We need a gluing gantry that stands over a customer's roller conveyor. Panel makers still spread two-part glue by hand, and the coat is uneven. The machine should meter both parts, mix them and drip the glue in rows across each panel below it. Widths run from 200 to 1,300 mm and must change without swapping parts. Rows may be 20 mm apart at most. The applicator crosses at up to 1.5 m/s. The conveyor feeds in steps, and a metre of full-width panel may take 5 s to coat, steps not counted. We need 4 litres a minute of mixed glue, at any ratio from 2:1 to 5:1 by volume, with resin as thick as 8,000 cP held at 20 to 30 °C. Carry 35 litres of each part on board, and top up from drums behind the machine while it runs.

The conveyor is 1,500 mm over its side frames, and panel tops run 850 mm above the floor. Some panels have edges standing up 100 mm, and those must pass underneath. We also need room beside the conveyor to purge. With doors shut and the operator's controls counted in, stay within 4.2 m across the line, 1.9 m along it and 2.7 m high, and under 1,000 kg empty. The site gives 380 V three-phase at 16 A and air at 6 bar. Total draw is 5.75 kW, including the conveyor's 2.2 kW motor, which we feed.

People will bump the applicator, so 200 N sideways anywhere on it mustn't do damage. One person has to be able to reach it from both sides of the line, and opening a guard must stop everything. Plan on 40 machines a year.

---

## What the brief asks of the machine

- **Flow.** At 5:1, 4 l/min means 3.33 l/min of resin. At 2:1 it means 1.33 l/min of hardener. These two set the pump sizes.
- **Crossing.** I allow 10 m/s² for turning round. From 1.5 m/s that takes 1.5²/(2 × 10) = 0.11 m beyond each panel edge.
- **Opening.** The conveyor is 1,500 mm wide, and the applicator must also park beside it.
- **Height.** The outlets work just above 850 mm and must rise above 950 mm.

## Where things stand, and what lost

| Choice | Taken | Rejected, at the brief's limits |
|---|---|---|
| Applicator | Comb of 32 outlets at 16 mm, laying a 512 mm strip per pass | One nozzle: 50 passes a metre at 20 mm. At 1.17 s a pass that is 58 s |
| Mixing | At the head | Beside the pumps: the hose in the cable chain alone (16 bore, 2.35 m) would hold 0.47 l of curing glue. The mixer tube holds under 0.13 l |
| Traverse | Toothed belt | Ball screw: 40 mm lead needs 2,250 rpm, but a 20 mm screw 1.9 m long whirls below 1,600 even with both ends clamped |
| Frame | Portal, a leg on each side | Cantilever: the same beam bends 16 times as much under an end load, and the guard needs a second leg anyway |
| Large doors | One lift door a side, 700 mm high | A pair of side-hinged doors would each sweep 1.37 m into the line |

The wide left leg holds tanks, pumps and controls. The right leg stays empty. The legs' posts stand 1,889 mm apart, and their feet 1,870 mm.

Each tank stands above its pump, so thick resin runs down about 0.34 m through a short, wide suction line. A blanket of air at 0.2 bar helps it.

## Crossing the panel

The traverse is 1,600 mm. With a 1,300 mm panel in its middle, 150 mm remains at each end: enough for the 0.11 m turn, and enough to park the comb for purging with its outlets 50 mm outside the conveyor's frame and its screws at least 15 mm clear of it.

A 750 W servo (2.39 N m) drives a 5:1 gearbox and a pulley of 200 mm a turn. Full speed is 450 rpm at the pulley and 2,250 at the motor. The belt force is 2.39 × 5 / 0.0318 = 375 N, or about 340 N after losses, with 1,000 N at peak. The moving parts count as about 32 kg with the rotating ones (estimate), so 10 m/s² needs 320 N plus friction.

Four blocks run on two size 15 rails. The beam is a 76 × 150 mm aluminium box on brackets 1,755 mm apart. Under 250 N at mid-span it sags 250 × 1755³/(48 × 69,000 × 9.34 million) = 0.04 mm.

Limit switches trip 5 mm past the range and the buffers stand 58 mm past it. Full speed is 36 J. At 1,000 N the drive stops that in 36 mm plus its reaction. The brake alone gives about 500 N and needs 72 mm, so after a power cut at a limit switch the carriage still brings at least 36 − 500 × 0.053 = 9.5 J to a buffer, and more if the brake is slow to close. Whether the 25 × 28 mm buffers can take the full 36 J must be worked out before release; if not, larger ones are needed.

## Raising the head

A 32 mm air cylinder lifts the head by 125 mm and gives 804 mm² × 0.6 MPa = 482 N. The head weighs about 16 kg, under 200 N. A rod lock holds the head when the air is vented. The outlets travel from 882 to 1,007 mm above the floor.

## Metering, and keeping the parts apart

The gear pumps give 30 and 12 cm³ a turn. At 200 rpm that is 6 and 2.4 l/min, so either end of the ratio range allows 7.2 l/min in total. Pressure is the tighter limit. At 3.33 l/min, 8,000 cP resin loses 2.8 bar per metre of 16 mm hose. I estimate 38 bar for the whole line at 3.7 l/min of mixed glue, so 4 l/min would need about 41, and the relief valves open at 40. From the resin pump to the chain, about 1.7 m, a steel pipe of 25 mm bore must replace the hose: it saves 2.8 × 1.7 × (1 − 0.64⁴) = 4.0 bar and leaves about 37, to be tested. The pipe's bends, end fittings and clamps have to be worked out. At 40 bar the resin pump needs 4 MPa × 30 cm³/2π = 19 N m. Servo and 10:1 gearbox give 22. That leaves 3 for the pump's own friction in thick resin, a figure its maker must give; if it is more, the pump needs a larger servo.

Each part has its own needle valve and its own drilled duct down to the mixer. A 400 N spring shuts the needle against 198 N of glue (49.5 mm² × 4 MPa) and about 65 N of seal drag. Air lifts it with 630 N. The acetal seats are renewable.

The comb is two milled halves whose channels fork five times, so every outlet is equally far from the inlet. The channels cover about 10,600 mm², and 40 bar pushes the halves apart with 42 kN. The 25 M5 screws press with about 150 kN.

The resin tank has a water jacket fed by a temperature unit, and a 250 W stirrer rated at 40 N m. Its 205 mm paddles pass the 232 mm mouth.

## Doors one person can open

Two 500 N struts act 151 mm from the hinge axis of the open door: 151 N m against about 117 N m of door (estimate). One strut alone gives 75 and would let the door fall on someone, so one strut of each door has a self-locking tube on its rod. It catches on the barrel's end when the door is fully open and holds the door by itself, even with no gas in either strut: 117 / 0.151 = 775 N, and it is rated for 1,500. A push on the tube frees the door. When the door is shut they sit past centre and hold it with 15 N m. Outside handles open it, and inner loops bring it down.

## Materials and processes at 40 a year

| Pieces | Material | Process and what it asks |
|---|---|---|
| Posts, sills, beams | S235 tube, mostly 50.8 mm | Sawn square, jig drilled, welded, powder coated |
| Feet, brackets, deck | S235 plate | Laser cut flat |
| Skins, panels, cabinet | DC01, 1.21 and 1.52 mm | Laser or turret punch. Long door edges get welded tubes in place of folds |
| Panes | Acrylic, 3 mm | Laser cut |
| Beam, rail base | 6063-T6 | Extruded and sawn, rail seats milled |
| Carriage, head, valve, comb | 6061-T6 | Milled; carriage plate, valve and comb anodised |
| Tanks | 304 | Shells rolled, ends spun, flanges turned, TIG welded |
| Mixer tube, ferrules, nuts, needles | 304 | Turned |
| Glands; valve seats | Brass; acetal | Turned |

The volume justifies no moulds or press dies, except that beam and rail base each need an extrusion die unless a stock profile fits; price and smallest run are to be asked. Bought parts include the servos, gearboxes, pumps, guides, belt, chain, cylinders, struts, air valves, hoses and all electrical devices.

## Hoses, wiring and stopping

Glue lines, air tubes and the lift's sensor cable climb one riser, run through the cable chain and arch freely to the head and the lift cylinder, with slack for the lift. Power and encoder cables reach the traverse motor inside the beam.

Five door sensors and the stop button work a safety relay. At once it orders a quick stop, stops the stirrer and vents the air. After 0.5 s it removes motor torque and the brake falls in.

## Building and servicing it

Weld and coat the frame. Fit the pumps, then hang the tanks through the deck. Build the slide on the bench, lay it on its brackets, then add carriage, head, mixer and chain. Controls, panels, doors, roof and pendant follow. In service, two union nuts free the mixer, the rear service door opens on strainers and valves, and the stirrer lifts out through a roof hatch.

## Check against the brief

| Target | Verdict |
|---|---|
| 200 to 1,300 mm wide | Met by the 1,600 mm traverse |
| Rows within 20 mm | Met, 16 |
| 1.5 m/s | Met, by calculation |
| 1 m coated in 5 s | Met, two passes, 2.3 s at full speed |
| 4 l/min at 8,000 cP | **Likely missed by a little** at 5:1: about 41 bar by estimate, and the relief valves open at 40. The steel pipe must go in first. To be tested |
| 2:1 to 5:1 | Met by pump capacity. **Accuracy open**: slip, worst with the hardener pump at 56 rpm for 5:1, must be measured and corrected in the pump speeds; evenness of the mix to be tested |
| Resin at 20 to 30 °C | To be tested, once the jacket's heat into cold resin from the drums is worked out |
| 35 l of each part | Met, about 41 up to the refill inlet |
| Refill while running | Two air-driven pumps; rate to be tested |
| Conveyor 1,500 mm, purge room | Met; the purge tray is the customer's |
| 100 mm edges pass | Met, 57 mm clear |
| 4.2 × 1.9 × 2.7 m | Met by the machine alone, at most 3.72 × 1.64 × 2.45 with the pendant at its furthest. **Open along the line** with its fence or tunnel, which may take more than 1.9 m |
| Under 1,000 kg | About 900 without the fence or tunnel, estimated; to be weighed with it |
| 380 V, 5.75 kW; 6 bar air | Voltage and air met. Power to be tested: servos, stirrer, heater and conveyor are rated at 5.6 kW together, before losses. Those would pass the 0.15 kW left if all ran at full load, so the PLC must then keep the heater off |
| 200 N sideways on the applicator | Met at the middle, by calculation: 200 N × 551 mm on the mixer tube gives 60 MPa. **Open at the comb's ends**: the unions' pins hold, but their slots may dent by about 0.06 mm; to be tested with the nuts tight. **Open at the flush valve**: 200 N × 132 mm puts 26 N m on its G1/4 thread; its strength is to be worked out, or a bracket added |
| One person, both sides | Met by calculation for the machine alone: the comb parks 50 mm outside the conveyor on either side, its ends 290 mm inside the frame's front and rear; reach past its fence or tunnel to be checked |
| Opening a guard stops it | Met in the circuit for lift, end and rear service doors; stopping time to be tested |

At a comb end, 200 N × 270 mm is 54 N m. On a single 4 mm locating pin that would be about 270 MPa of shear if the nut's friction is ignored, and the pin might give. So each union has three such pins, on three of its four sides, which still leave the comb only one heading. Each pin takes 54 / (3 × 0.0159) = 1,130 N. That is 90 MPa of shear, and would be 1,130 / (1.8 × 4) = 157 MPa on the collar's slot if the pin bore on its full width. But a round pin touches the slot's flat side along a line. 304 steel yields at about 205 MPa and gives way there until it carries about three times that, on a strip 1,130 / (1.8 × 615) = 1.0 mm wide. The dent is then 1.0² / (8 × 2) = 0.06 mm deep and lets the comb's end move by about 1 mm. The nut's friction makes it less; how much is to be tested. If the slots still dent, flat-sided keys must replace the round pins, to bear on the full width.

Other trade-offs: the comb runs below the sills and can be reached through the conveyor's opening, so each machine must come with a fence or tunnel there, any gate wired to the safety relay (its length has to be worked out, and may take more than 1.9 m along the line); the pendant must be swung aside before the front door moves, and cleaning the comb's channels means undoing 29 screws, four of them in its neck, and resealing the joint.

The steel pipe for the resin and the fence or tunnel are not yet in the model below: no release without them.

design.py (build123d, millimetres) builds the pieces and their assembly, and ends with product, the parts list, where each made piece names the folder of its shop programs. Part 1 of 7:

FILE: design.py
"""Conveyor-line gantry that meters, mixes and drips two-part glue. x runs along the slide, y along the conveyor."""

import math
from collections import defaultdict, namedtuple
from contextlib import contextmanager

from build123d import *


RIGHT, LEFT, BACK, FRONT, UP, DOWN = (Vector(v) for v in ((1, 0, 0), (-1, 0, 0), (0, 1, 0), (0, -1, 0), (0, 0, 1), (0, 0, -1)))
BOTH = (-1, 1)
CUT = Mode.SUBTRACT

# Stock
THIN, SHEET, TANK_WALL, PANEL, STRIP, PLATE, HEAVY, SLAB, FLAT = 1.21, 1.52, 1.9, 2.28, 3.04, 4.76, 6.35, 7.94, 12.7
PANE = 3
TUBE, WIDE, WALL, RIM = 50.8, 101.6, 3.18, 19.05
Section = namedtuple("Section", "w h wall r")
SQUARE_TUBE = Section(TUBE, TUBE, WALL, 4)
POST_TUBE = Section(WIDE, TUBE, WALL, 4)
BEAM_TUBE = Section(TUBE, WIDE, WALL, 4)
PLINTH_TUBE = Section(TUBE, 127, WALL, 4)
LINTEL_TUBE = Section(25.4, TUBE, WALL, 4)
RIM_TUBE = Section(RIM, RIM, 1.5, 2)
HINGE_TUBE = Section(RIM, RIM, WALL, 4)
STIFFENER_TUBE = Section(TUBE, RIM, 1.5, 2)
LANTERN_TUBE = Section(WIDE, 152.4, HEAVY, 10)
ARM_TUBE = Section(44.45, 63.5, WALL, 4)
SLOTTED, T_SLOT = 38.1, (8.2, 2.5, 17, 11)  # stock T-slot profile; its slots' mouth, lip, width and depth

# Threads: ISO metric coarse, and ISO 228 pipe threads as (major diameter, pitch)
PITCH = {3: 0.5, 4: 0.7, 5: 0.8, 6: 1, 8: 1.25, 10: 1.5, 12: 1.75}
CLEARANCE = {3: 3.4, 4: 4.5, 5: 5.5, 6: 6.6, 8: 9, 10: 11}
COUNTERBORE = {4: (8, 4.7), 5: (9.5, 5.7), 6: (11, 6.7), 8: (15, 30)}
RIVET_NUTS, RIVET_HEAD, RIVET_COLLAR = {4: (6, 10), 5: (7, 11.5), 6: (9, 14)}, 0.5, 0.8  # hole and length as set
LEAD_IN = 0.6
G18, G14, G38, G12, G1 = (9.73, 0.907), (13.16, 1.337), (16.66, 1.337), (20.96, 1.814), (33.25, 2.309)
M10F, M16F, M18F, M22F, M36F = (10, 1.25), (16, 1.5), (18, 1), (22, 1.5), (36, 1.5)

# Seals and hoses of the glue
O_RING, GROOVE_DEPTH, TURNED_GROOVE, MILLED_GROOVE, SEAL_PLAY = 2, 1.5, 2.65, 3.175, 0.08  # squeezed by a quarter when metal meets metal
O_RING_BORES = {"Seat seal": 13, "Duct seal": 22, "Mixer seal": 22, "Comb seal": 9}
Hose = namedtuple("Hose", "bore d sleeve")
HOSES, SLEEVE_LENGTH = {"A": Hose(16, 25, 30), "B": Hose(8, 14, 19)}, 32  # braided PTFE for 100 bar, crimped in a sleeve at each end
RESIN_BOW, RESIN_RISE = 200, 115  # the resin hose's arch, out from the nozzle and up from its elbow, has slack for the head's lowest place
SUCTION_BORE, SUCTION_D, SUCTION_LAP = 25, 32, 24
REFILL_HOSES = {"A": (41, 27), "B": (19, 19)}  # outside of suction and delivery; the thick resin has bores of 32 and 20
WATER_BORE, TAIL_GRIP = 8, 0.3  # bore of the jacket's hoses; a tail is this much over its hose's bore

# Frame
LENGTH, DEPTH, HEIGHT = 2950, 1120, 2098
MID_X, MID_Y = LENGTH / 2, DEPTH / 2
SPAN, CROSS = LENGTH - 2 * WIDE, DEPTH - 2 * TUBE
SIDES_Y = (TUBE / 2, DEPTH - TUBE / 2)
SILL_Z = 1183
SILL_TOP, BEAM_Z = SILL_Z + TUBE, HEIGHT - WIDE
BAY = 770
LEFT_POST_X, RIGHT_POST_X = MID_X - BAY, 2645
LEFT_BAY, RIGHT_BAY, MID_BAY = LEFT_POST_X - TUBE / 2 - WIDE, LENGTH - WIDE - RIGHT_POST_X - TUBE / 2, BAY - TUBE
LEFT_MID, RIGHT_MID = WIDE + LEFT_BAY / 2, LENGTH - WIDE - RIGHT_BAY / 2
FOOT = FLAT
BASE_TOP, PLINTH_TOP = FOOT + TUBE, FOOT + PLINTH_TUBE.h
ENTRY_OFFSET, ENTRY_Z, GROMMET_HOLE = 256, 86, 25
RESIN_ENTRY_Z, RESIN_ENTRY_HOLE = 92, 50  # the resin's suction hose enters by the rear rail
ENTRIES = [(s * ENTRY_OFFSET, ENTRY_Z, GROMMET_HOLE) for s in BOTH]
PLINTH_ENTRIES = {"Plinth rail": ENTRIES, "Rear plinth rail": [(-ENTRY_OFFSET, RESIN_ENTRY_Z, RESIN_ENTRY_HOLE), ENTRIES[1]]}
FOOT_TOE, FOOT_HEEL, LEVELLER_Y = 35, 60, -19
LEFT_FOOT, RIGHT_FOOT = 745, 335
LEFT_LEVELLERS, RIGHT_LEVELLERS = (128, 725), (33, 215)
COVER_PROUD, COVER_RADIUS, COVER_Z = 40, 34, 20
COVER_PLUG, COVER_PLUGS = 10, 78
POST_NUTS_Z, CLIPS_Z, CLIP_Y, CLIP_HEIGHT = (246, 451, 986, 1081), (1900, 1581, 1359), 39, 7
KNEE, KNEE_BAND, KNEE_TIP, KNEE_WINDOW, KNEE_SETBACK = 155, 28, 37, 51, 8
TAB, TAB_SCREW = 58, 17
ROOF_SCREWS, ROOF_MARGIN = (60, 700, 1340), 2
HATCH_OPENING, HATCH_SIZE, HATCH_SCREWS, CLINCH_HOLE = 400, 450, 426, 6.4  # over the stirrer
PAD_LENGTH, PAD_WIDTH = 260, 135
BRACKET_X, BRACKET_GAP, BRACKET_WIDTH, BRACKET_NOSE, BRACKET_SCREWS = (865, 2620), 50, 140, 40, (108, 40)
FLOOR_X, FLOOR_WIDTH = (35, 700), 1000
SHELF_Z, SHELF_X, SHELF_WIDTH = 520, (65, 715), 760
DECK_HOLE, DECK_WAYS = 426, ((620, 110), (150, 80))  # tank holes, and hose ways as (x, diameter)
FLOOR_TOP, SHELF_TOP, DECK_TOP = BASE_TOP + HEAVY, SHELF_Z + HEAVY, SILL_Z + HEAVY
KERB_X, KERB_HEIGHT, KERB_SEAL = 27, 40, 10  # the kerb roofs the cabinet, and the door squeezes its foam by a third

# Panels
PANEL_GAP = 2
LOUVRE_LENGTH, LOUVRE_WIDTH, LOUVRE_HEIGHT, LOUVRE_PITCH, LOUVRE_COLUMNS = 78, 13, 6, 25, 168
LEG_LOUVRES, NARROW_LOUVRES, DOOR_LOUVRES = (3, 8, 190), (1, 41, 112), (5, 6, 108)  # columns, rows, lowest row
RECESS_X, RECESS_Z, RECESS_WIDTH, RECESS_HEIGHT, RECESS_DEPTH = 96, 590, 298, 406, 98
RECESS_WAY_X, REGULATOR_X, REGULATOR_Z, REGULATOR_SCREWS, REGULATOR_EAR, REGULATOR_BRACKET = 118, -41, 25, 46, 55, 2
RECESS_SPARES, RECESS_SPARE_Z = ((2, 8), (26, 5)), 74  # spare holes as (x, diameter)
BANK_X, BANK_Z, BANK_SCREWS = -152, 817, 224
SIDE_PANEL_WIDTH, SIDE_PANEL_Z, SIDE_SCREWS_Z, SIDE_SCREW_OFFSET = 1080, (30, 1175), (80, 600, 1120), 10
CONVEYOR_AT, CONVEYOR_HOLE, CONVEYOR_SCREWS = (400, 620), 40, 47  # socket for the conveyor's motor

# Lift doors, measured from the hinge axis
LIFT_HINGE_Y, LIFT_HINGE_Z, LIFT_HINGES, LIFT_HINGE_SCREWS, LIFT_OPEN = -7, 1954, (-1140, 85, 1140), 60, 85
LIFT_LENGTH, LIFT_WIDTH, LIFT_DROP, LIFT_INSET = 2740, 700, 8, 7
LIFT_STIFFENERS = (-63, -608)
WINDOW_X, WINDOW_V, WINDOW_WIDTH, WINDOW_HEIGHT, WINDOW_PITCH = 519, -335, 198, 430, 220
PANE_SIZE, PANE_SCREWS = (470, 480), (444, 454)
SIGN_SIZE, SIGN_SCREWS, SIGN_WINDOW = (465, 256), (360, 170), (300, 120)
PULL_X, PULL_RADIUS, PULL_LEG, PULL_WIRE = 530, 28, 7, 6.35
BOW_X, BOW_V, BOW_SCREWS, BOW_HEIGHT = 150, -490, 120, 40  # two handles outside
STRUT_FOOT_Z, STRUT_ARM, STRUT_THROW, STRUT_EYE, STRUT_BARREL, STRUT_ROD = 1345, 150, 19, 10, 335, 300
DOOR_SWITCH_Y, DOOR_SWITCH_Z, END_SWITCH_Z, DOOR_SWITCH_SCREWS = 9.5, 33, 1940, 22
BOSS_D, BOSS_LENGTH = 19.05, 30
STRUT_X = BAY + TUBE / 2 + BOSS_LENGTH + STRUT_EYE / 2

# End doors
END_WIDTH, END_Z, END_OPEN = 1012, (67, 1993), 100
END_HINGE_U, END_HINGE_OUT, END_HINGE_SCREWS, END_HINGE_REACH = 507.6, 6, 36, 16
RIGHT_HINGES, LEFT_HINGES = (203, 1003, 1803), (116, 1028, 1940)
STILE_U, STILE_LENGTH = (END_WIDTH - RIM) / 2, END_Z[1] - END_Z[0] - 2 * RIM
END_STIFFENER, RIGHT_STIFFENERS, LEFT_STIFFENERS, SEAL_RAIL_Z = 720, (265, 967, 1868), (1600,), 1210
LATCH_U, LATCH_Z, KEEPER_SIZE = 400, 1315, (76, 60)
LATCH_PLAY, TONGUE_WIDTH, TONGUE_THICK, TONGUE_RAMP = 1, 30, 4, (10, 3)  # the ramp draws in a door that stands 3.5 ajar, coats included
SERVICE_INSET, SERVICE_Z, SERVICE_HINGES, SERVICE_LATCH_Z = (CROSS - LEFT_BAY) / 2, (143, 1180), (300, 1020), 700  # the rear panel is the pump bay's door
SERVICE_WIDTH, SERVICE_STILE = END_WIDTH - 2 * SERVICE_INSET, SERVICE_Z[1] - SERVICE_Z[0] - 2 * RIM
SERVICE_SWITCH = (WIDE, 1081, 900)  # on the rear left post, beside the door's stile
ARCH = [(0, 1084), (286, 1246), (0, 2007, 114), (-286, 1246)]
ARCH_PANE = [(0, 1044, 10), (328, 1230, 10), (0, 2106, 149), (-328, 1230, 10)]
ARCH_SCREWS = [(0, 1064), (-305, 1239), (305, 1239), (-125, 1727), (125, 1727)]
SLOT_Z, SLOT_LENGTH, SLOT_HEIGHT, SLOT_LAP, DOUBLER_HEIGHT = 818, 626, 76, 32, 206
POCKET_Z, POCKET_WIDTH, POCKET_HEIGHT, POCKET_DEPTH, POCKET_NOTCH, POCKET_SLOTS = 354, 210, 268, 28, (180, 100, 70), (122, 14, 80)
CABINET_WIDTH, CABINET_DEPTH, CABINET_Z, CABINET_EAVE, CABINET_ROUND = 970, 280, (75, 1152), 882, 45
CABINET_OPENING, CABINET_OPENING_Z = (920, 1020), 610
FAN_OUT, FAN_Z, FAN_SIZE, FAN_CUTOUT, FAN_SCREWS = 130, 795, 165, 125, 142
ISOLATOR_OUT, ISOLATOR_Z, ISOLATOR_CUTOUT, ISOLATOR_SCREWS = 135, 930, 57, 68  # on the cabinet's rear cheek
ISOLATOR_GLANDS = [((1 - ISOLATOR_CUTOUT) / 2, y, -40) for y in (14, -14)]

# Slide
SLIDE_Z, SLIDE_X, SLIDE_LENGTH = 1468, 785, 1950
NOZZLE_X, TRAVERSE, LIFT = 2190, (-1250, 350), (-25, 100)
VALVE_DEPTH, GUIDE_HEIGHT, GUIDE_SCREWS, RAIL_GRIP = 62, 28, 26, 9.7  # size 15 profile rail and blocks
PLATE_Y = MID_Y + VALVE_DEPTH / 2
CARRIAGE_Y = PLATE_Y + FLAT + GUIDE_HEIGHT
MODULE_Y = CARRIAGE_Y + FLAT + GUIDE_HEIGHT
PULLEY_Y, GIRDER_Y = 699, 745
MODULE_DEPTH, MODULE_HEIGHT, MODULE_FACE, MODULE_WALL, MODULE_LIP = GIRDER_Y - MODULE_Y, 86, 9, 5, 6
GIRDER_DEPTH, GIRDER_HEIGHT, GIRDER_WALL, GIRDER_PORT_Y, GIRDER_PORT_Z, GIRDER_BOSS = 76, 150, 8, 25, 25, 20  # inside
GIRDER_MID, GIRDER_BOTTOM, GIRDER_TOP = GIRDER_Y + GIRDER_DEPTH / 2, SLIDE_Z - GIRDER_HEIGHT / 2, SLIDE_Z + GIRDER_HEIGHT / 2
RAIL_OFFSET, RAIL_WIDTH, RAIL_LENGTH, RAIL_SCREWS, RAIL_PITCH = 33, 15, 1944, 33, 60
RAIL_SEAT, RAIL_SHOULDER, MODULE_RECESS = (RAIL_OFFSET - RAIL_WIDTH / 2 - 0.5, RAIL_OFFSET + RAIL_WIDTH / 2), 2, 2  # each rail lies in a milled seat, against a shoulder
CLAMP_X, CLAMP_PITCH, CLAMP_COUNT, CLAMP_SIZE, CLAMP_Z, CLAMP_SCREW_PITCH = 975, 508, 4, (104, 24, 14), 58, 36
CLAMP_HEEL, CLAMP_GAP = 3, 0.6  # a clamp stands on its heel and on the lip, clear of the girder under its screws
BLOCK_LENGTH, BLOCK_FRONT, BLOCK_DEPTH, BELT_WINDOW = 100, 46, 133.35, (74, 44, 8.5)
BLOCK_CAP, BLOCK_CAP_SCREWS = (92, 50), 83
PULLEY_D, PULLEY_WIDTH, PULLEY_TEETH, PULLEY_WAY, BELT_PITCH, BELT_WIDTH, BELT_BACK = 62.5, 36, 40, 70, 5, 30, 1.7  # HTD 5M
BEARING_BORE, AXLE_D, AXLE_LENGTH, AXLE_SLOT, TENSION_Z = 15, 14.98, 84, (25, 15.2), 32  # sliding seats for 6002 bearings
BEARING_D, BEARING_WIDTH, SHIM = 32, 9, (BELT_WINDOW[1] - PULLEY_WIDTH) / 2 - 0.1
JOURNAL_D, JOURNAL_SEAT, JOURNAL_LENGTH, JOURNAL_Z = 20.05, 15.01, 24, BELT_WINDOW[1] / 2 + 0.5  # a third 6002 carries the drive pulley's far side
GEARBOX_PILOT, GEARBOX_SCREWS, GEARBOX_LENGTH, SERVO_CIRCLE, DRIVE_FLANGE = 80, 70.7, 110, 90, 10  # 90 mm output and 80 mm servo flanges
TRAY_WIDTH, TRAY_HEIGHT, TRAY_WALL, TRAY_X, TRAY_LENGTH, TRAY_SCREWS = 127, 31.75, 3.18, 772, 1775, (1200, 1630, 2060, 2490)
SENSOR_POST_X, SENSOR_POST_Z, SENSOR_POST_SCREWS, PHOTOCELL_SCREWS = 2180, (1186, 1405), (1197, 1220), (1250, 1275)
SILL_PHOTOCELL_X, BEAM_SENSOR_X, BEAM_SENSOR_DROP, SENSOR_BRACKET, SILL_SENSOR_SCREWS = 1540, 1687, 22, (44, 38), 25

# Cable chain
LINK_PITCH, LINK_HEIGHT, LINK_WIDTH, LINK_CHEEK, LINK_COUNT, LINKS_AT_REST = 84, 74, 110, 10, 28, 10
CHAIN_X, CHAIN_Z = 890, GIRDER_TOP + TRAY_WALL + LINK_HEIGHT / 2 + 0.4
CHAIN_BEND = (0, 4, 34, 67, 103, 132, 150, 167, 175, 180)  # headings of the links round the bend
CHAIN_END, CHAIN_END_SCREW, CHAIN_END_SCREWS, CHAIN_END_FLOOR = 107, 80, 44, 5
CHAIN_RISE = LINK_PITCH * sum(math.sin(math.radians(a)) for a in CHAIN_BEND)
CHAIN_RUN = LINK_PITCH * (LINK_COUNT - len(CHAIN_BEND) + sum(math.cos(math.radians(a)) for a in CHAIN_BEND))

# Carriage, measured from the middle of the slide
CARRIAGE_WIDTH, CARRIAGE_Z, GUIDE_X = 160, (-116, 136), 49
LIFT_RAIL_X, LIFT_GUIDES_Z, LIFT_RAIL_Z, LIFT_RAIL_LENGTH, LIFT_RAIL_SCREWS = 60, (-85, 105), 1445, 400, 7
BELT_GRIP, BELT_PLATE, BELT_GROOVE = 82, 5, (3.175, 2.1, 16)  # width, depth and number: eight teeth of each belt end
BELT_SADDLE, BELT_SCREWS = (32, 48, PULLEY_Y - PULLEY_D / 2 - BELT_BACK - CARRIAGE_Y - FLAT), (20, 38)
BELT_SCREW_SEAT, SADDLE_SCREWS = 8, 56
BELT_LAND, BELT_CHANNEL = BELT_BACK - 0.1, BELT_WIDTH + 1  # the clamp is screwed onto two lands of the saddle, and squeezes the belt's back between them
SEAT_X, SEAT_DEPTH, SEAT_Z, SEAT_THICK, SEAT_SCREWS = (-45, 82), 68, 56, 16, 64
OVERRUN, BUFFER_D, BUFFER_LENGTH, BUFFER_OUT = 58, 25, 28, 45  # the cylinder seat meets a buffer this far past the range
STOP_LEG, STOP_FOOT, STOP_HEIGHT, STOP_Z, STOP_SCREWS = (20, 58), (50, 12), 18, 61, (18, 38)
STOPS_X = [NOZZLE_X + end + edge + out * (OVERRUN + BUFFER_LENGTH) for out, end, edge in zip(BOTH, TRAVERSE, SEAT_X)]
LIMIT_PAST, HOME_BACK = 5, 110  # the seat trips a limit switch just past the range, and the rest of the overrun is room to brake
LIMITS_X = [NOZZLE_X + end + edge + out * LIMIT_PAST for out, end, edge in zip(BOTH, TRAVERSE, SEAT_X)]
SWITCHES_X = (LIMITS_X[0], LIMITS_X[1] - HOME_BACK, LIMITS_X[1])  # limit, home, limit
CYLINDER_Y, CYLINDER_SCREWS, CYLINDER_LENGTH, CYLINDER_PORTS = 26, 32.5, 219, (14, 155, 194)  # ISO 21287, 32 bore, 125 stroke, with its rod lock
MAST_X, MAST_Y, MAST_WIDTH, MAST_FOOT, MAST_REACH, MAST_WING, MAST_SCREWS = 57, 68, 50, 66, 125, 70, (-56, -38)
MAST_HEIGHT = CHAIN_Z + CHAIN_RISE - LINK_HEIGHT / 2 - 0.4 - (SLIDE_Z + SEAT_Z + SEAT_THICK)

# Head
HEAD_WIDTH, HEAD_Z = 160, (1240, 1840)
LUG_WIDTH, LUG_Z, LUG_BACK, LUG_ARM, LUG_REACH, LUG_SCREWS, LUG_SCREW_Z = 56, (1755, 1824), 20, 14, 82, (36, 42), 1789
VALVE_WIDTH, VALVE_Z, VALVE_HEIGHT, MANIFOLD_HEIGHT = 118, 1500, 41, 42
MANIFOLD_Z, VALVE_TOP = VALVE_Z - MANIFOLD_HEIGHT, VALVE_Z + VALVE_HEIGHT
VALVE_SCREWS, MANIFOLD_SCREWS = ((-39.3, 33), (0, 16), (39.3, 33)), (96, 44)
NEEDLE_X, NEEDLE_D, NEEDLE_TIP, NEEDLE_THREAD, CHAMBER_D, CHAMBER_HEIGHT, THROAT_D, INLET_D, INLET_Z = 26.5, 7.94, 4, 10, 13, 22.5, 8.5, 8, 18
SEAT_D, INSERT_D, INSERT_HEIGHT, INSERT_LAND, INSERT_CONE = 6, 16, 10, 2.5, 1.5  # the needle's seat is a turned 90 degree cone in a renewable insert
POINT = math.tan(math.radians(31))  # slope of a 118 degree drill point
GLAND_FLATS, GLAND_HEAD, GLAND_BORE, GLAND_THREAD, GLAND_DEPTH = 19.05, 8, 8, 9.2, 11.6
PACKING, PACKING_D, PACKING_DEPTH, PACKING_LEAD_IN = 4, 12, 16.5, 0.3  # a smooth bore below the gland's thread
SPACER_LENGTH, SPACER_SQUARE, ACTUATOR_HEIGHT, ACTUATOR_ROD, NEEDLE_LIFT = 55, 40, 97, 12, 6
NEEDLE_SPRING, NEEDLE_AIR = 400, 630  # N: the spring shuts against 198 of glue at 40 bar and 65 of seal drag; air at 6 bar opens
NEEDLE_Z = VALVE_Z + INSERT_HEIGHT - INSERT_CONE - (SEAT_D - NEEDLE_TIP) / 2
NEEDLE_LENGTH = VALVE_TOP + SPACER_LENGTH - ACTUATOR_ROD - NEEDLE_Z
DUCT, CROSS_DUCT, DUCT_X, FLUSH_Z, DUCT_GROOVE = 7.5, 7, 5.5, 26, 23  # each part has its own drilled duct and its own O-ring
MIXER_D, MIXER_BORE, MIXER_NUT, MIXER_NUT_FLATS, MIXER_NUT_THREAD, MIXER_NUT_BORE = 28.575, 19.05, 44, 38.1, 14, 28.8
UNION_THREAD, UNION_DEPTH, UNION_BORE, UNION_FLOOR = 8.5, 13, 25, 20.5  # the port at each end of the mixer
COLLAR_D, COLLAR, SPIGOT_LENGTH, SPIGOT_LAND = 34, 5, 7, 2  # the ferrule's collar stops on the port's shoulder
KEY_D, KEY_RADIUS, KEY_DEPTH, KEY_SLOT, KEY_WAYS = 4, 14.8, 10.75, (4.06, 14.4), (BACK, LEFT, RIGHT)  # three pins in the port and three slots in the collar set the comb's heading and carry 54 N m
COMB_Z, COMB_LENGTH, COMB_HEIGHT, COMB_END, COMB_TOP, COMB_HALF, COMB_BOSS = 907, 540, 92, 35, 320, 12.5, (160, 48, 25)
COMB_CHANNELS = ((128, 68, 9.525), (64, 52, 6.35), (32, 38, 5.556), (16, 26, 4.763), (8, 16, 3.175))  # half span, height and width at each fork
COMB_OUTLET, COMB_INLET, COMB_INLET_OFFSET = 1.984, 8, 8  # each half has its own inlet, sealed clear of the split
COMB_SCREWS = [(x, 24) for x in range(-192, 193, 64)] + [(s * x, z) for s in BOTH for x, z in ((100, 83), (145, 83), (190, 66), (228, 49), (260, 16), (128, 40))]
BOSS_SCREWS = [(s * x, z) for s in BOTH for x, z in ((15, 83), (45, 83), (32, 53))]  # with these, 25 screws M5 press with 150 kN; 40 bar parts the halves with 42
DOWELS = ((4, 10), (4, 16), (5, 20))
VALVE_DOWEL, VALVE_DOWELS, COMB_DOWEL, COMB_DOWEL_DEPTH, COMB_DOWELS = 5, ((-30, 8), (30, 8)), 4, 8, ((-165, 66), (165, 66))
COMB_FLANGE, COMB_FLANGE_SCREWS = (50.8, 164), (28, 124)
SOCKET_D, SOCKET_HEIGHT, SOCKET_CHAMFER, SOCKET_SPIGOT = 50.8, 44, 5, 36
SOCKET_Z = COMB_Z + COMB_HEIGHT + SLAB
MIXER_Z = SOCKET_Z + SOCKET_HEIGHT
MIXER_LENGTH = MANIFOLD_Z - MIXER_Z

# Tanks and pumps
TANK_X, TANK_OFFSET, TANK_D, SHELL_Z, SHOULDER_Z, NECK_Z, NECK_D, MOUTH_D = 341, 260, 360, (1000, 1405), 1420, 1574, 262, 232
BOTTOM_Z, BOTTOM_FLAT, BOTTOM_KNUCKLE, OUTLET_BORE, OUTLET_D, OUTLET_LENGTH, OUTLET_THREAD = 945, 110, 980, 24, 38.1, 40, 24
FLANGE_D, FLANGE_HEIGHT, LID_THICK, LID_TURN = 292, 22, 19.05, -57
LID_SEAL, LID_REBATE = (235, 5), (245, 4)  # O-ring, squeezed by a fifth when the lid meets the flange
LID_Z = NECK_Z + FLANGE_HEIGHT
LID_TOP = LID_Z + LID_THICK
SWING_RADIUS, SWING_Z, SWING_GAP, EAR_WIDTH, EAR_REACH, EAR_SLOT = 156, 1548, 12.4, 38, 171, 11.113
PORT_RADIUS, PORT_ANGLES, LEVEL_ANGLE = 104, (225, 262, 0), 120
REFILL_Z, REFILL_D = 1378, 21.3
RING_D, RING_CIRCLE, JACKET_D, JACKET_Z, WELD_PLAY = 484, 458, 420, 1015, 0.4
STIRRER_CIRCLE, STIRRER_PILOT, STIRRER_SEAL, STIRRER_STUB, STIRRER_TURN = 165, 50, (20, 35, 7), 75, 157.5
STIRRER_D, STIRRER_LENGTH, STIRRER_SOCKET, PADDLE_SIZE, PADDLES_Z = 28.575, 560, 35, (205, 64, 30), (1030, 1230)
CROSS_BOLT, CROSS_BOLT_DEPTH = 8.1, 17  # an M8 bolt through socket and stub carries the shaft, and 80 N m at 110 MPa of shear
EYE_CIRCLE, EYE_ANGLE = 250, 20
PROBE_RADIUS, PROBE_SOCKET, PROBE_Z, PROBE_LENGTH = 100, (21.3, 28), -8, 50  # the probe stands in the tank's bottom, wet down to the last 3 litres
PUMP_GEARS, PUMP_INLET, PUMP_MESH, PUMP_NECK = {"A": 36, "B": 15}, -40, 18, 70  # gear widths for 30 and 12 cm3 a turn
LANTERN_X, LANTERN_WIDTH, LANTERN_SCREWS, PUMP_Z = TANK_X + WIDE / 2 - PUMP_INLET, 120, (56, 90), SHELF_TOP + LANTERN_TUBE.h / 2
OUTLET_Z = BOTTOM_Z - TANK_WALL - OUTLET_LENGTH
STRAINER_Z, STRAINER_LENGTH = OUTLET_Z - 42, 115
SUCTION_Z = (PUMP_Z + PUMP_NECK - SUCTION_LAP, STRAINER_Z - STRAINER_LENGTH + SUCTION_LAP)
CHILLER_AT, CHILLER_SCREWS, FLUSH_AT, FLUSH_CIRCLE, REFILL_AT, REFILL_SCREWS = (290, 830), (240, 400), (550, 925), 215, ((560, 230), (560, 450)), 150
Refill = namedtuple("Refill", "chamber riser inlet outlet middle outlet_z")
REFILL_PUMPS, REFILL_INLET_Z, REFILL_REACH = {"A": Refill(150, 34, 32, 20, 125, 228), "B": Refill(125, 26, 15, 15, 100, 182)}, 22, 85

# Controls
BACKPLATE_WIDTH, BACKPLATE_Z, BACKPLATE_RAILS, BACKPLATE_SCREWS = 1010, (74, 1182), (165, SILL_Z - TUBE / 2), (-420, 0, 420)
DIN_RAILS_Z, DUCTS_Z, ROW_LENGTH, ROW_SCREWS, DRIVE_ROW_Z, DRIVE_SCREWS = (900, 330), (1020, 770, 455), 760, (-365, 365), 620, 180
DRIVE_ROW = (("Servo drive", -300), ("Servo drive", -200), ("Servo drive", -100), ("Conveyor inverter", 40), ("Mains filter", 220))
BACKPLATE_WAYS, BACKPLATE_WAY = ((-415, 545), (415, 245), (-415, 245), (-415, 830)), 50
MAINS_D, CORD_CLAMP, CORD_CLAMP_SCREWS, EARTH_STUD = 14, (415, 420), 34, (330, 210)
FRAME_EARTH, DOOR_EARTH_Z = (120, 260), 350
PLUG_AT, PLUG_D = (790, 560), 64  # IEC 60309 five-pin 16 A
ARM_AT, ARM_REACH, ARM_TURN, ARM_Z, ARM_CIRCLE, ARM_WAY = (2840, 112), 365, -62, 2172, 100, 36
ARM_SWING = 80  # the swivel's stop keeps the pendant off the right door
BOOM_SPAN, DROP_SPAN, ARM_SCREW = (55, ARM_REACH - 47), (1590, 2125), 35
PENDANT_SIZE, PENDANT_DEPTH, PENDANT_Z, PENDANT_TURN, PENDANT_PLATE, PENDANT_SCREWS, COUPLING_SCREWS = 315, 110, 1376, -25, 274, 258, (104, 50)
SCREEN_V, SCREEN_CUTOUT, BUTTON_V, BUTTON_PITCH, BUTTON_HOLE = 25, (192, 138), -97, 64, 22.5  # IEC 60947-5-1 button holes
SCREEN_CLIPS = (150, SCREEN_CUTOUT[1] - 0.4)
LIGHT_AT, LIGHT_CIRCLE, LIGHT_WAY, LIGHT_POLE, LIGHT_TIER = (2858, 250), 54, 14, 208, 46
BUSH_GRIP = 0.1  # plastic bushes line the two cable ways through the roof
ROOF_TOP = HEIGHT + SHEET


# Patterns and holes

Drilling = namedtuple("Drilling", "at along d depth end thread pitch sink", defaults=(0, 0, 0))  # end: through, point or flat


def row(count, pitch):
    return [(k - (count - 1) / 2) * pitch for k in range(count)]


def corners(width, height, x=0, y=0):
    return [(x + i * width / 2, y + j * height / 2) for i in BOTH for j in BOTH]


def polar(radius, angle, x=0, y=0):
    return x + radius * math.cos(math.radians(angle)), y + radius * math.sin(math.radians(angle))


def circle(d, count, start=0, x=0, y=0):
    return [polar(d / 2, start + 360 * k / count, x, y) for k in range(count)]


def level(points, z):
    return [(x, y, z) for x, y in points]


def bores(d, points, along, depth, end="through"):
    return [Drilling(Vector(p), along, d, depth, end) for p in points]


def clear(m, points, along, depth):
    return bores(CLEARANCE[m], points, along, depth)


def sunk(m, points, along, depth):
    return bores(COUNTERBORE[m][0], points, along, COUNTERBORE[m][1], "flat") + clear(m, points, along, depth)


def tapped(size, points, along, length, end="through", depth=None):
    d, pitch = size if isinstance(size, tuple) else (size, PITCH[size])
    return [Drilling(Vector(p), along, d, length if end == "through" else depth or length + 3 * pitch, end, length, pitch) for p in points]


def riveted(m, points, along, wall):
    """Holes for rivet nuts whose small heads lie flush."""
    return [hole._replace(sink=RIVET_HEAD) for hole in bores(RIVET_NUTS[m][0], points, along, wall)]


def core(hole):
    """The stock drill that goes ahead of the tap."""
    d = hole.d - hole.pitch
    return hole.d if not hole.pitch else round(d + 0.001, 1) if d <= 13 else round(2 * d) / 2


def louvre_field(columns, rows, lowest):
    return [(x, lowest + k * LOUVRE_PITCH) for x in row(columns, LOUVRE_COLUMNS) for k in range(rows)]


def comb_forks():
    """Each level of the comb's channels as (width, paths); every outlet is equally far from the inlet."""
    feeds, levels = [0], []
    for (span, z, width), below in zip(COMB_CHANNELS, [c[1] for c in COMB_CHANNELS[1:]] + [None]):
        levels.append((width, [[(x - span, below), (x - span, z), (x + span, z), (x + span, below)] if below else [(x - span, z), (x + span, z)] for x in feeds]))
        feeds = [x + s * span for x in feeds for s in BOTH]
    return levels + [(COMB_OUTLET, [[(x, -2), (x, COMB_CHANNELS[-1][1])] for x in feeds])]


def hinge_heights(hinges):
    return [z + dz for z in hinges for dz in row(2, END_HINGE_SCREWS)]


CLAMPS_X = [CLAMP_X + k * CLAMP_PITCH for k in range(CLAMP_COUNT)]
ROOF_POINTS = [(x, s * (MID_Y - TUBE / 2)) for x in ROOF_SCREWS for s in BOTH]
HATCH_AT = (MID_X - TANK_X, -TANK_OFFSET)
HATCH_POINTS = corners(HATCH_SCREWS, HATCH_SCREWS, *HATCH_AT)
ARM_POINTS, LIGHT_POINTS = circle(ARM_CIRCLE, 4, ARM_TURN + 45, *ARM_AT), circle(LIGHT_CIRCLE, 3, 60, *LIGHT_AT)
PAD_X, PAD_Y = LENGTH - TUBE - PAD_WIDTH / 2, TUBE + PAD_LENGTH / 2
CHILLER_POINTS, FLUSH_POINTS = corners(*CHILLER_SCREWS, *CHILLER_AT), circle(FLUSH_CIRCLE, 3, 30, *FLUSH_AT)
REFILL_POINTS = [(x, y + dy) for x, y in REFILL_AT for dy in row(2, REFILL_SCREWS)]
SIDE_POINTS = [(s * (MID_Y - TUBE / 2 - SIDE_SCREW_OFFSET), z) for s in BOTH for z in SIDE_SCREWS_Z]
PANE_POINTS = [p for s in BOTH for p in corners(*PANE_SCREWS, s * WINDOW_X, WINDOW_V)] + corners(*SIGN_SCREWS, 0, WINDOW_V)
SLOT_POINTS = [(s * (SLOT_LENGTH + SLOT_LAP) / 2, 0) for s in BOTH] + [(0, s * (SLOT_HEIGHT + SLOT_LAP) / 2) for s in BOTH]
SLOT_SCREWS = [(u, v + SLOT_Z) for u, v in SLOT_POINTS]
BOW_POINTS = [(s * BOW_X + x, BOW_V) for s in BOTH for x in row(2, BOW_SCREWS)]
REGULATOR_POINTS = [(REGULATOR_X + x, REGULATOR_Z + REGULATOR_EAR) for x in row(2, REGULATOR_SCREWS)]
HINGE_OFFSET = END_HINGE_U + END_HINGE_REACH + MID_Y - SIDES_Y[1]
ROW_POINTS = [(u, v) for v in DIN_RAILS_Z + DUCTS_Z for u in ROW_SCREWS]
DRIVE_POINTS = [(u, DRIVE_ROW_Z + v) for _, u in DRIVE_ROW for v in row(2, DRIVE_SCREWS)]
CORD_POINTS = [(CORD_CLAMP[0] + u, CORD_CLAMP[1]) for u in row(2, CORD_CLAMP_SCREWS)]
MAST_POINTS = [(CHAIN_X + CHAIN_RUN - CHAIN_END_SCREW - NOZZLE_X - MAST_X, GIRDER_MID - CARRIAGE_Y - FLAT - MAST_Y + y, MAST_HEIGHT) for y in row(2, CHAIN_END_SCREWS)]
BLOCK_PORTS = [(GIRDER_Y + GIRDER_PORT_Y - PULLEY_Y, s * GIRDER_PORT_Z) for s in BOTH]
ROD_Y = GUIDE_HEIGHT + FLAT + CYLINDER_Y
NEEDLES = [(s * NEEDLE_X, 0) for s in BOTH]
JACKET_PORTS = circle((TANK_D + JACKET_D) / 2 - TANK_WALL, 2)


def block_holes(out):
    """Holes that both end blocks of the slide have; out is the side that faces away from it."""
    face = out * BLOCK_LENGTH / 2
    return (sunk(8, [(face, y, z) for y, z in BLOCK_PORTS], LEFT * out, BLOCK_LENGTH)
            + tapped(4, [(face, y, 0) for y in row(2, BLOCK_CAP_SCREWS)], LEFT * out, 10, "point"))


HOLES = defaultdict(list, {
    "Left foot": tapped(12, [(x, LEVELLER_Y, FOOT) for x in LEFT_LEVELLERS], DOWN, FOOT),
    "Right foot": tapped(12, [(x, LEVELLER_Y, FOOT) for x in RIGHT_LEVELLERS], DOWN, FOOT),
    "Corner post": riveted(4, [(x, TUBE / 2, END_SWITCH_Z - FOOT) for x in row(2, DOOR_SWITCH_SCREWS)], FRONT, WALL),
    "Left hinge post": riveted(5, [(-WIDE / 2, HINGE_OFFSET, z - FOOT) for z in hinge_heights(LEFT_HINGES)], RIGHT, WALL)
    + riveted(4, [(WIDE / 2, SERVICE_SWITCH[1] - SIDES_Y[1], SERVICE_SWITCH[2] - FOOT + z) for z in row(2, DOOR_SWITCH_SCREWS)], LEFT, WALL),
    "Right hinge post": riveted(5, [(WIDE / 2, HINGE_OFFSET, z - FOOT) for z in hinge_heights(RIGHT_HINGES)], LEFT, WALL)
    + riveted(5, [(0, -TUBE / 2, z - FOOT) for z in POST_NUTS_Z], BACK, WALL),
    "Front panel post": riveted(5, [(TUBE / 2, SIDE_SCREW_OFFSET, z - FOOT) for z in SIDE_SCREWS_Z], LEFT, WALL),
    "Rear panel post": riveted(5, [(TUBE / 2, -SIDE_SCREW_OFFSET, z - FOOT) for z in SIDE_SCREWS_Z], LEFT, WALL)
    + riveted(5, [(HINGE_OFFSET, TUBE / 2, z - FOOT) for z in hinge_heights(SERVICE_HINGES)], FRONT, WALL),
    **{name: [h for x, z, d in entries for h in bores(d, [(-TUBE / 2, z - FOOT - PLINTH_TUBE.h / 2, LEFT_BAY / 2 + x)], RIGHT, TUBE)] for name, entries in PLINTH_ENTRIES.items()},
    "Backplate rail": riveted(6, [(TUBE / 2, 0, CROSS / 2 + u) for u in BACKPLATE_SCREWS], LEFT, WALL),
    "Front sill": riveted(5, [(TUBE / 2, z - SILL_Z - TUBE / 2, SENSOR_POST_X - WIDE) for z in SENSOR_POST_SCREWS], LEFT, WALL)
    + riveted(4, [(0, -TUBE / 2, x + dx - WIDE) for x in (SILL_PHOTOCELL_X, BEAM_SENSOR_X) for dx in row(2, SILL_SENSOR_SCREWS)], BACK, WALL),
    "Middle mullion": riveted(4, [(TUBE / 2, DOOR_SWITCH_Y - TUBE / 2, DOOR_SWITCH_Z + z) for z in row(2, DOOR_SWITCH_SCREWS)], LEFT, WALL),
    "Outer lintel": riveted(5, [(-LINTEL_TUBE.w / 2, 0, MID_X + LIFT_HINGES[0] - WIDE + x) for x in row(2, LIFT_HINGE_SCREWS)], RIGHT, WALL),
    "Hinge lintel": riveted(5, [(-LINTEL_TUBE.w / 2, 0, LIFT_HINGES[1] - TUBE / 2 + x) for x in row(2, LIFT_HINGE_SCREWS)], RIGHT, WALL),
    "Top beam": riveted(5, [(0, WIDE / 2, SPAN / 2 + s * x) for s in BOTH for x in ROOF_SCREWS], FRONT, WALL),
    "Roof pad": tapped(6, [(x - PAD_X, y - PAD_Y, SLAB) for x, y in ARM_POINTS], DOWN, SLAB) + tapped(4, [(x - PAD_X, y - PAD_Y, SLAB) for x, y in LIGHT_POINTS], DOWN, SLAB),
    "Floor plate": tapped(6, [(x, y - MID_Y, HEAVY) for x, y in CHILLER_POINTS + FLUSH_POINTS + REFILL_POINTS], DOWN, HEAVY)
    + tapped(5, [(FRAME_EARTH[0], FRAME_EARTH[1] - MID_Y, HEAVY)], DOWN, HEAVY),
    "Tank deck": tapped(6, [p for s in BOTH for p in level(circle(RING_CIRCLE, 4, 45, TANK_X, s * TANK_OFFSET), HEAVY)], DOWN, HEAVY),
    "Lift hinge tube": riveted(5, [(0, -RIM / 2, LIFT_LENGTH / 2 + u + x) for u in LIFT_HINGES for x in row(2, LIFT_HINGE_SCREWS)], BACK, WALL),
    "Strut rib": tapped(6, [(STRUT_THROW + LIFT_INSET + RIM, -STRUT_ARM, SLAB)], DOWN, SLAB),
    "Strut boss": tapped(6, [(0, 0, BOSS_LENGTH)], DOWN, 11, "point"),
    "Left hinge stile": riveted(5, [(0, RIM / 2, z - END_Z[0] - RIM) for z in hinge_heights(LEFT_HINGES)], FRONT, WALL)
    + riveted(5, [(-RIM / 2, 0, DOOR_EARTH_Z - END_Z[0] - RIM)], RIGHT, WALL),
    "Right hinge stile": riveted(5, [(0, RIM / 2, z - END_Z[0] - RIM) for z in hinge_heights(RIGHT_HINGES)], FRONT, WALL),
    "Service hinge stile": riveted(5, [(0, RIM / 2, z - SERVICE_Z[0] - RIM) for z in hinge_heights(SERVICE_HINGES)], FRONT, WALL),
    "Slide girder": tapped(6, [(-GIRDER_DEPTH / 2, s * CLAMP_Z, x + dx - SLIDE_X) for s in BOTH for x in CLAMPS_X for dx in row(3, CLAMP_SCREW_PITCH)], RIGHT, GIRDER_WALL)
    + tapped(6, [(-GIRDER_DEPTH / 2, STOP_Z, x - out * dx - SLIDE_X) for out, x in zip(BOTH, STOPS_X) for dx in STOP_SCREWS], RIGHT, GIRDER_WALL)
    + tapped(8, [(y, -GIRDER_HEIGHT / 2, x - SLIDE_X) for at in BRACKET_X for x, y in corners(*BRACKET_SCREWS, at)], BACK, GIRDER_WALL)
    + tapped(5, [(0, GIRDER_HEIGHT / 2, x - SLIDE_X) for x in TRAY_SCREWS], FRONT, GIRDER_WALL)
    + tapped(6, [(y, GIRDER_HEIGHT / 2, CHAIN_X - CHAIN_END_SCREW - SLIDE_X) for y in row(2, CHAIN_END_SCREWS)], FRONT, GIRDER_WALL)
    + [h for z, way in ((0, UP), (SLIDE_LENGTH, DOWN)) for h in tapped(8, [(GIRDER_PORT_Y - GIRDER_DEPTH / 2, s * GIRDER_PORT_Z, z) for s in BOTH], way, 23, "point")],
    "Module base": tapped(4, [(0, s * RAIL_OFFSET, SLIDE_LENGTH / 2 + x) for s in BOTH for x in row(RAIL_SCREWS, RAIL_PITCH)], RIGHT, MODULE_FACE)
    + tapped(4, [(y, MODULE_HEIGHT / 2, x - SLIDE_X) for x in SWITCHES_X for y in (30, 42)], FRONT, MODULE_WALL),
    "Module clamp": sunk(6, [(x, 0, CLAMP_SIZE[2]) for x in row(3, CLAMP_SCREW_PITCH)], DOWN, CLAMP_SIZE[2]),
    "Buffer stop": clear(6, [(x, -STOP_FOOT[1], 0) for x in STOP_SCREWS], BACK, STOP_FOOT[1]) + tapped(6, [(-STOP_LEG[0], -BUFFER_OUT, 0)], RIGHT, STOP_LEG[0]),
    "Drive block": block_holes(1) + tapped(6, level(corners(GEARBOX_SCREWS, GEARBOX_SCREWS), -MODULE_HEIGHT / 2), UP, 13, "point"),
    "Idler block": block_holes(-1) + bores(CLEARANCE[6], [(-BLOCK_LENGTH / 2, 0, s * TENSION_Z) for s in BOTH], RIGHT, BLOCK_LENGTH / 2 - 8),
    "Idler axle": tapped(6, [(-AXLE_D / 2, 0, AXLE_LENGTH / 2 + s * TENSION_Z) for s in BOTH], RIGHT, AXLE_D),
    "Chain tray": clear(5, [(0, 0, x - TRAY_X) for x in TRAY_SCREWS], BACK, TRAY_WALL)
    + clear(6, [(y, 0, CHAIN_X - CHAIN_END_SCREW - TRAY_X) for y in row(2, CHAIN_END_SCREWS)], BACK, TRAY_WALL),
    "Sensor post": [h for z in SENSOR_POST_SCREWS for h in bores(COUNTERBORE[5][0], [(0, SLOTTED / 2, z - SENSOR_POST_Z[0])], FRONT, T_SLOT[3], "flat")
                    + clear(5, [(0, SLOTTED / 2, z - SENSOR_POST_Z[0])], FRONT, SLOTTED - T_SLOT[3])],
    "Carriage plate": sunk(4, [p for x, z in corners(2 * GUIDE_X, 2 * RAIL_OFFSET) for p in level(corners(GUIDE_SCREWS, GUIDE_SCREWS, x, z), FLAT)], DOWN, FLAT)
    + sunk(6, [(x, SEAT_Z + SEAT_THICK / 2, FLAT) for x in row(2, SEAT_SCREWS)] + [(x, 0, FLAT) for x in row(2, SADDLE_SCREWS)], DOWN, FLAT)
    + sunk(4, [p for s in BOTH for z in LIFT_GUIDES_Z for p in level(corners(GUIDE_SCREWS, GUIDE_SCREWS, s * LIFT_RAIL_X, z), 0)], UP, FLAT),
    "Belt saddle": bores(COUNTERBORE[4][0], level(corners(*BELT_SCREWS), BELT_SADDLE[2]), DOWN, BELT_SCREW_SEAT, "flat") + clear(4, level(corners(*BELT_SCREWS), BELT_SADDLE[2]), DOWN, BELT_SADDLE[2] + BELT_LAND)
    + tapped(6, [(x, 0, BELT_SADDLE[2]) for x in row(2, SADDLE_SCREWS)], DOWN, 12, "point"),
    "Belt clamp": tapped(4, level(corners(*BELT_SCREWS), BELT_PLATE), DOWN, BELT_PLATE),
    "Cylinder seat": sunk(6, level(corners(CYLINDER_SCREWS, CYLINDER_SCREWS, 0, CYLINDER_Y), 0), UP, SEAT_THICK)
    + tapped(6, [(MAST_X, MAST_Y + y, 0) for y in MAST_SCREWS], UP, SEAT_THICK)
    + tapped(6, [(x, 0, SEAT_THICK / 2) for x in row(2, SEAT_SCREWS)], BACK, 16, "point"),
    "Chain mast": clear(6, [(0, y, SLAB) for y in MAST_SCREWS] + MAST_POINTS, DOWN, SLAB),
    "Head plate": tapped(4, [(s * LIFT_RAIL_X, LIFT_RAIL_Z + z - HEAD_Z[0], FLAT) for s in BOTH for z in row(LIFT_RAIL_SCREWS, RAIL_PITCH)[::2]], DOWN, FLAT)
    + tapped(5, [(x, VALVE_Z + z - HEAD_Z[0], FLAT) for x, z in VALVE_SCREWS], DOWN, FLAT)
    + sunk(5, level(corners(*LUG_SCREWS, 0, LUG_SCREW_Z - HEAD_Z[0]), FLAT), DOWN, FLAT),
    "Lift lug": tapped(5, [(x, 0, z) for x, z in corners(*LUG_SCREWS, 0, LUG_SCREW_Z - LUG_Z[1])], BACK, 12, "point") + tapped(M10F, [(0, ROD_Y, 0)], DOWN, LUG_ARM),
    "Valve body": tapped(M16F, level(NEEDLES, VALVE_HEIGHT), DOWN, GLAND_THREAD, "flat", GLAND_DEPTH)
    + bores(THROAT_D, level(NEEDLES, VALVE_HEIGHT), DOWN, VALVE_HEIGHT - CHAMBER_HEIGHT)
    + bores(CHAMBER_D, level(NEEDLES, 0), UP, CHAMBER_HEIGHT, "flat")
    + tapped(5, [p for s in BOTH for p in level(corners(SPACER_SQUARE, SPACER_SQUARE, s * NEEDLE_X), VALVE_HEIGHT)], DOWN, 10, "point")
    + tapped(5, level(corners(*MANIFOLD_SCREWS), 0), UP, 11, "point")
    + sunk(5, [(x, -VALVE_DEPTH / 2, z) for x, z in VALVE_SCREWS], BACK, VALVE_DEPTH)
    + [h for s in BOTH for h in tapped(G38, [(s * VALVE_WIDTH / 2, 0, INLET_Z)], LEFT * s, 12, "flat", 15)
       + bores(INLET_D, [(s * VALVE_WIDTH / 2, 0, INLET_Z)], LEFT * s, VALVE_WIDTH / 2 - NEEDLE_X, "point")],
    "Manifold": tapped(M36F, [(0, 0, 0)], UP, UNION_THREAD, "flat", UNION_DEPTH)
    + sunk(5, level(corners(*MANIFOLD_SCREWS), 0), UP, MANIFOLD_HEIGHT)
    + bores(DUCT, level(NEEDLES, MANIFOLD_HEIGHT), DOWN, MANIFOLD_HEIGHT - FLUSH_Z + DUCT / 2, "point")
    + bores(DUCT, [(s * DUCT_X, 0, 0) for s in BOTH], UP, FLUSH_Z + DUCT / 2, "point")
    + [h for s in BOTH for h in tapped(G14, [(s * VALVE_WIDTH / 2, 0, FLUSH_Z)], LEFT * s, 12, "flat", 15)
       + bores(CROSS_DUCT, [(s * VALVE_WIDTH / 2, 0, FLUSH_Z)], LEFT * s, VALVE_WIDTH / 2 - DUCT_X, "point")],
    "Comb socket": tapped(M36F, [(0, 0, SOCKET_HEIGHT)], DOWN, UNION_THREAD, "flat", UNION_DEPTH)
    + bores(COMB_INLET, [(s * COMB_INLET_OFFSET, 0, -SLAB) for s in BOTH], UP, SLAB + SOCKET_HEIGHT - UNION_FLOOR),
    "Comb flange": clear(6, level(corners(*COMB_FLANGE_SCREWS), SLAB), DOWN, SLAB),
    "Comb half": clear(5, level(COMB_SCREWS, 0), UP, COMB_HALF) + clear(5, level(BOSS_SCREWS, 0), UP, COMB_BOSS[2])
    + bores(O_RING_BORES["Comb seal"] + 2 * O_RING, [(0, COMB_HEIGHT, COMB_INLET_OFFSET)], FRONT, GROOVE_DEPTH, "flat")
    + bores(COMB_INLET, [(0, COMB_HEIGHT, COMB_INLET_OFFSET)], FRONT, COMB_HEIGHT - COMB_CHANNELS[0][1], "point")
    + bores(COMB_INLET + 1, [(0, COMB_CHANNELS[0][1], 0)], UP, COMB_INLET_OFFSET + COMB_INLET / 2 + 1, "point")
    + tapped(6, [(x, COMB_HEIGHT, COMB_FLANGE_SCREWS[0] / 2) for x in row(2, COMB_FLANGE_SCREWS[1])], FRONT, 18, "point"),
    "Tank lid": tapped(G14, level([polar(PORT_RADIUS, a) for a in PORT_ANGLES], LID_THICK), DOWN, LID_THICK) + tapped(M18F, [(*polar(PORT_RADIUS, LEVEL_ANGLE), LID_THICK)], DOWN, LID_THICK),
    "Jacket floor": tapped(G14, level(JACKET_PORTS, 0), UP, SLAB),
    "Stirrer shaft": bores(CROSS_BOLT, [(STIRRER_D / 2, 0, STIRRER_LENGTH - CROSS_BOLT_DEPTH)], LEFT, STIRRER_D),
    "Backplate": riveted(5, level(ROW_POINTS + DRIVE_POINTS + CORD_POINTS + [EARTH_STUD], PANEL), DOWN, PANEL),

    "Arm boom": [h for s in BOTH for h in riveted(5, [(s * ARM_TUBE.w / 2, 0, z) for z in (ARM_SCREW, BOOM_SPAN[1] - BOOM_SPAN[0] - ARM_SCREW)], LEFT * s, ARM_TUBE.wall)],
    "Arm drop": [h for s in BOTH for h in riveted(5, [(s * ARM_TUBE.w / 2, 0, z) for z in (ARM_SCREW, DROP_SPAN[1] - DROP_SPAN[0] - ARM_SCREW)], LEFT * s, ARM_TUBE.wall)],
})
REAMED = {"Head plate": bores(VALVE_DOWEL - 0.02, [(x, VALVE_Z + z - HEAD_Z[0], FLAT) for x, z in VALVE_DOWELS], DOWN, FLAT),
          "Valve body": bores(VALVE_DOWEL + 0.03, [(x, VALVE_DEPTH / 2, z) for x, z in VALVE_DOWELS], FRONT, 12, "point"),
          "Manifold": bores(KEY_D - 0.02, [(0, VALVE_DEPTH / 2, KEY_DEPTH)], FRONT, VALVE_DEPTH / 2 - KEY_RADIUS)
          + [h for s in BOTH for d, short in ((KEY_D - 0.02, 0), (KEY_D + 0.5, DOWELS[1][1]))
             for h in bores(d, [(s * VALVE_WIDTH / 2, 0, KEY_DEPTH)], LEFT * s, VALVE_WIDTH / 2 - KEY_RADIUS - short)],
          "Comb socket": [h for way in KEY_WAYS for h in bores(KEY_D - 0.02, [way * (SOCKET_D / 2) + UP * (SOCKET_HEIGHT - KEY_DEPTH)], -way, SOCKET_D / 2 - KEY_RADIUS)],
          "Comb half": [h for fit, point in zip((0.03, -0.02), COMB_DOWELS) for h in bores(COMB_DOWEL + fit, [(*point, 0)], UP, COMB_DOWEL_DEPTH, "point")]}
HOLES["Stirrer lid"] = (HOLES["Tank lid"] + tapped(8, level(circle(STIRRER_CIRCLE, 4, 22.5) + circle(EYE_CIRCLE, 2, EYE_ANGLE), LID_THICK), DOWN, 12, "point", 14.5)
                        + bores(STIRRER_SEAL[0] + 2, [(0, 0, LID_THICK)], DOWN, LID_THICK))


# Features

def on(point, z_dir=UP, x_dir=None):
    return Location(Plane(origin=point, x_dir=x_dir, z_dir=z_dir))


def outline(points, plane=Plane.XY):
    """A sketch through corners (x, y) or (x, y, radius)."""
    with BuildSketch(plane) as sketch:
        Polygon(*[p[:2] for p in points], align=None)
        for x, y, *radius in points:
            if radius:
                fillet(sketch.vertices().sort_by_distance((x, y, 0))[0], radius[0])
    return sketch.sketch


def folded(points, t):
    """The section of a sheet that lies left of a line of corners; a corner's radius is the inside one."""
    spots = [Vector(p[:2]) for p in points]
    normals = [UP.cross((b - a).normalized()) for a, b in zip(spots, spots[1:])]
    near, far = [], []
    for point, spot, before, after in zip(points, spots, normals[:1] + normals, normals + normals[-1:]):
        other = spot + (before + after) * (t / (1 + before.dot(after)))
        turns_left = before.cross(after).Z > 0
        near.append((spot.X, spot.Y, *(r + t * turns_left for r in point[2:])))
        far.append((other.X, other.Y, *(r + t * (not turns_left) for r in point[2:])))
    return near + far[::-1]


def turn(profile):
    """Revolves corners (diameter, z) about Z."""
    revolve(outline([(d / 2, *rest) for d, *rest in profile], Plane.XZ), Axis.Z)


def pad(width, depth, z0, z1, at=((0, 0),), r=0, mode=Mode.ADD):
    with BuildSketch(Plane.XY.offset(z0)) as sketch:
        with Locations(*at):
            RectangleRounded(width, depth, r) if r else Rectangle(width, depth)
    extrude(sketch.sketch, z1 - z0, mode=mode)


def boss(d, z0, z1, at=((0, 0),), mode=Mode.ADD):
    with Locations(*level(at, (z0 + z1) / 2)):
        Cylinder(d / 2, abs(z1 - z0), mode=mode)


def rod(d, start, way, length, mode=Mode.ADD):
    with Locations(on(Vector(start) + way * (length / 2), way)):
        Cylinder(d / 2, length, mode=mode)


def block(xs, ys, zs, mode=Mode.ADD):
    with Locations((sum(xs) / 2, sum(ys) / 2, sum(zs) / 2)):
        Box(*(abs(b - a) for a, b in (xs, ys, zs)), mode=mode)
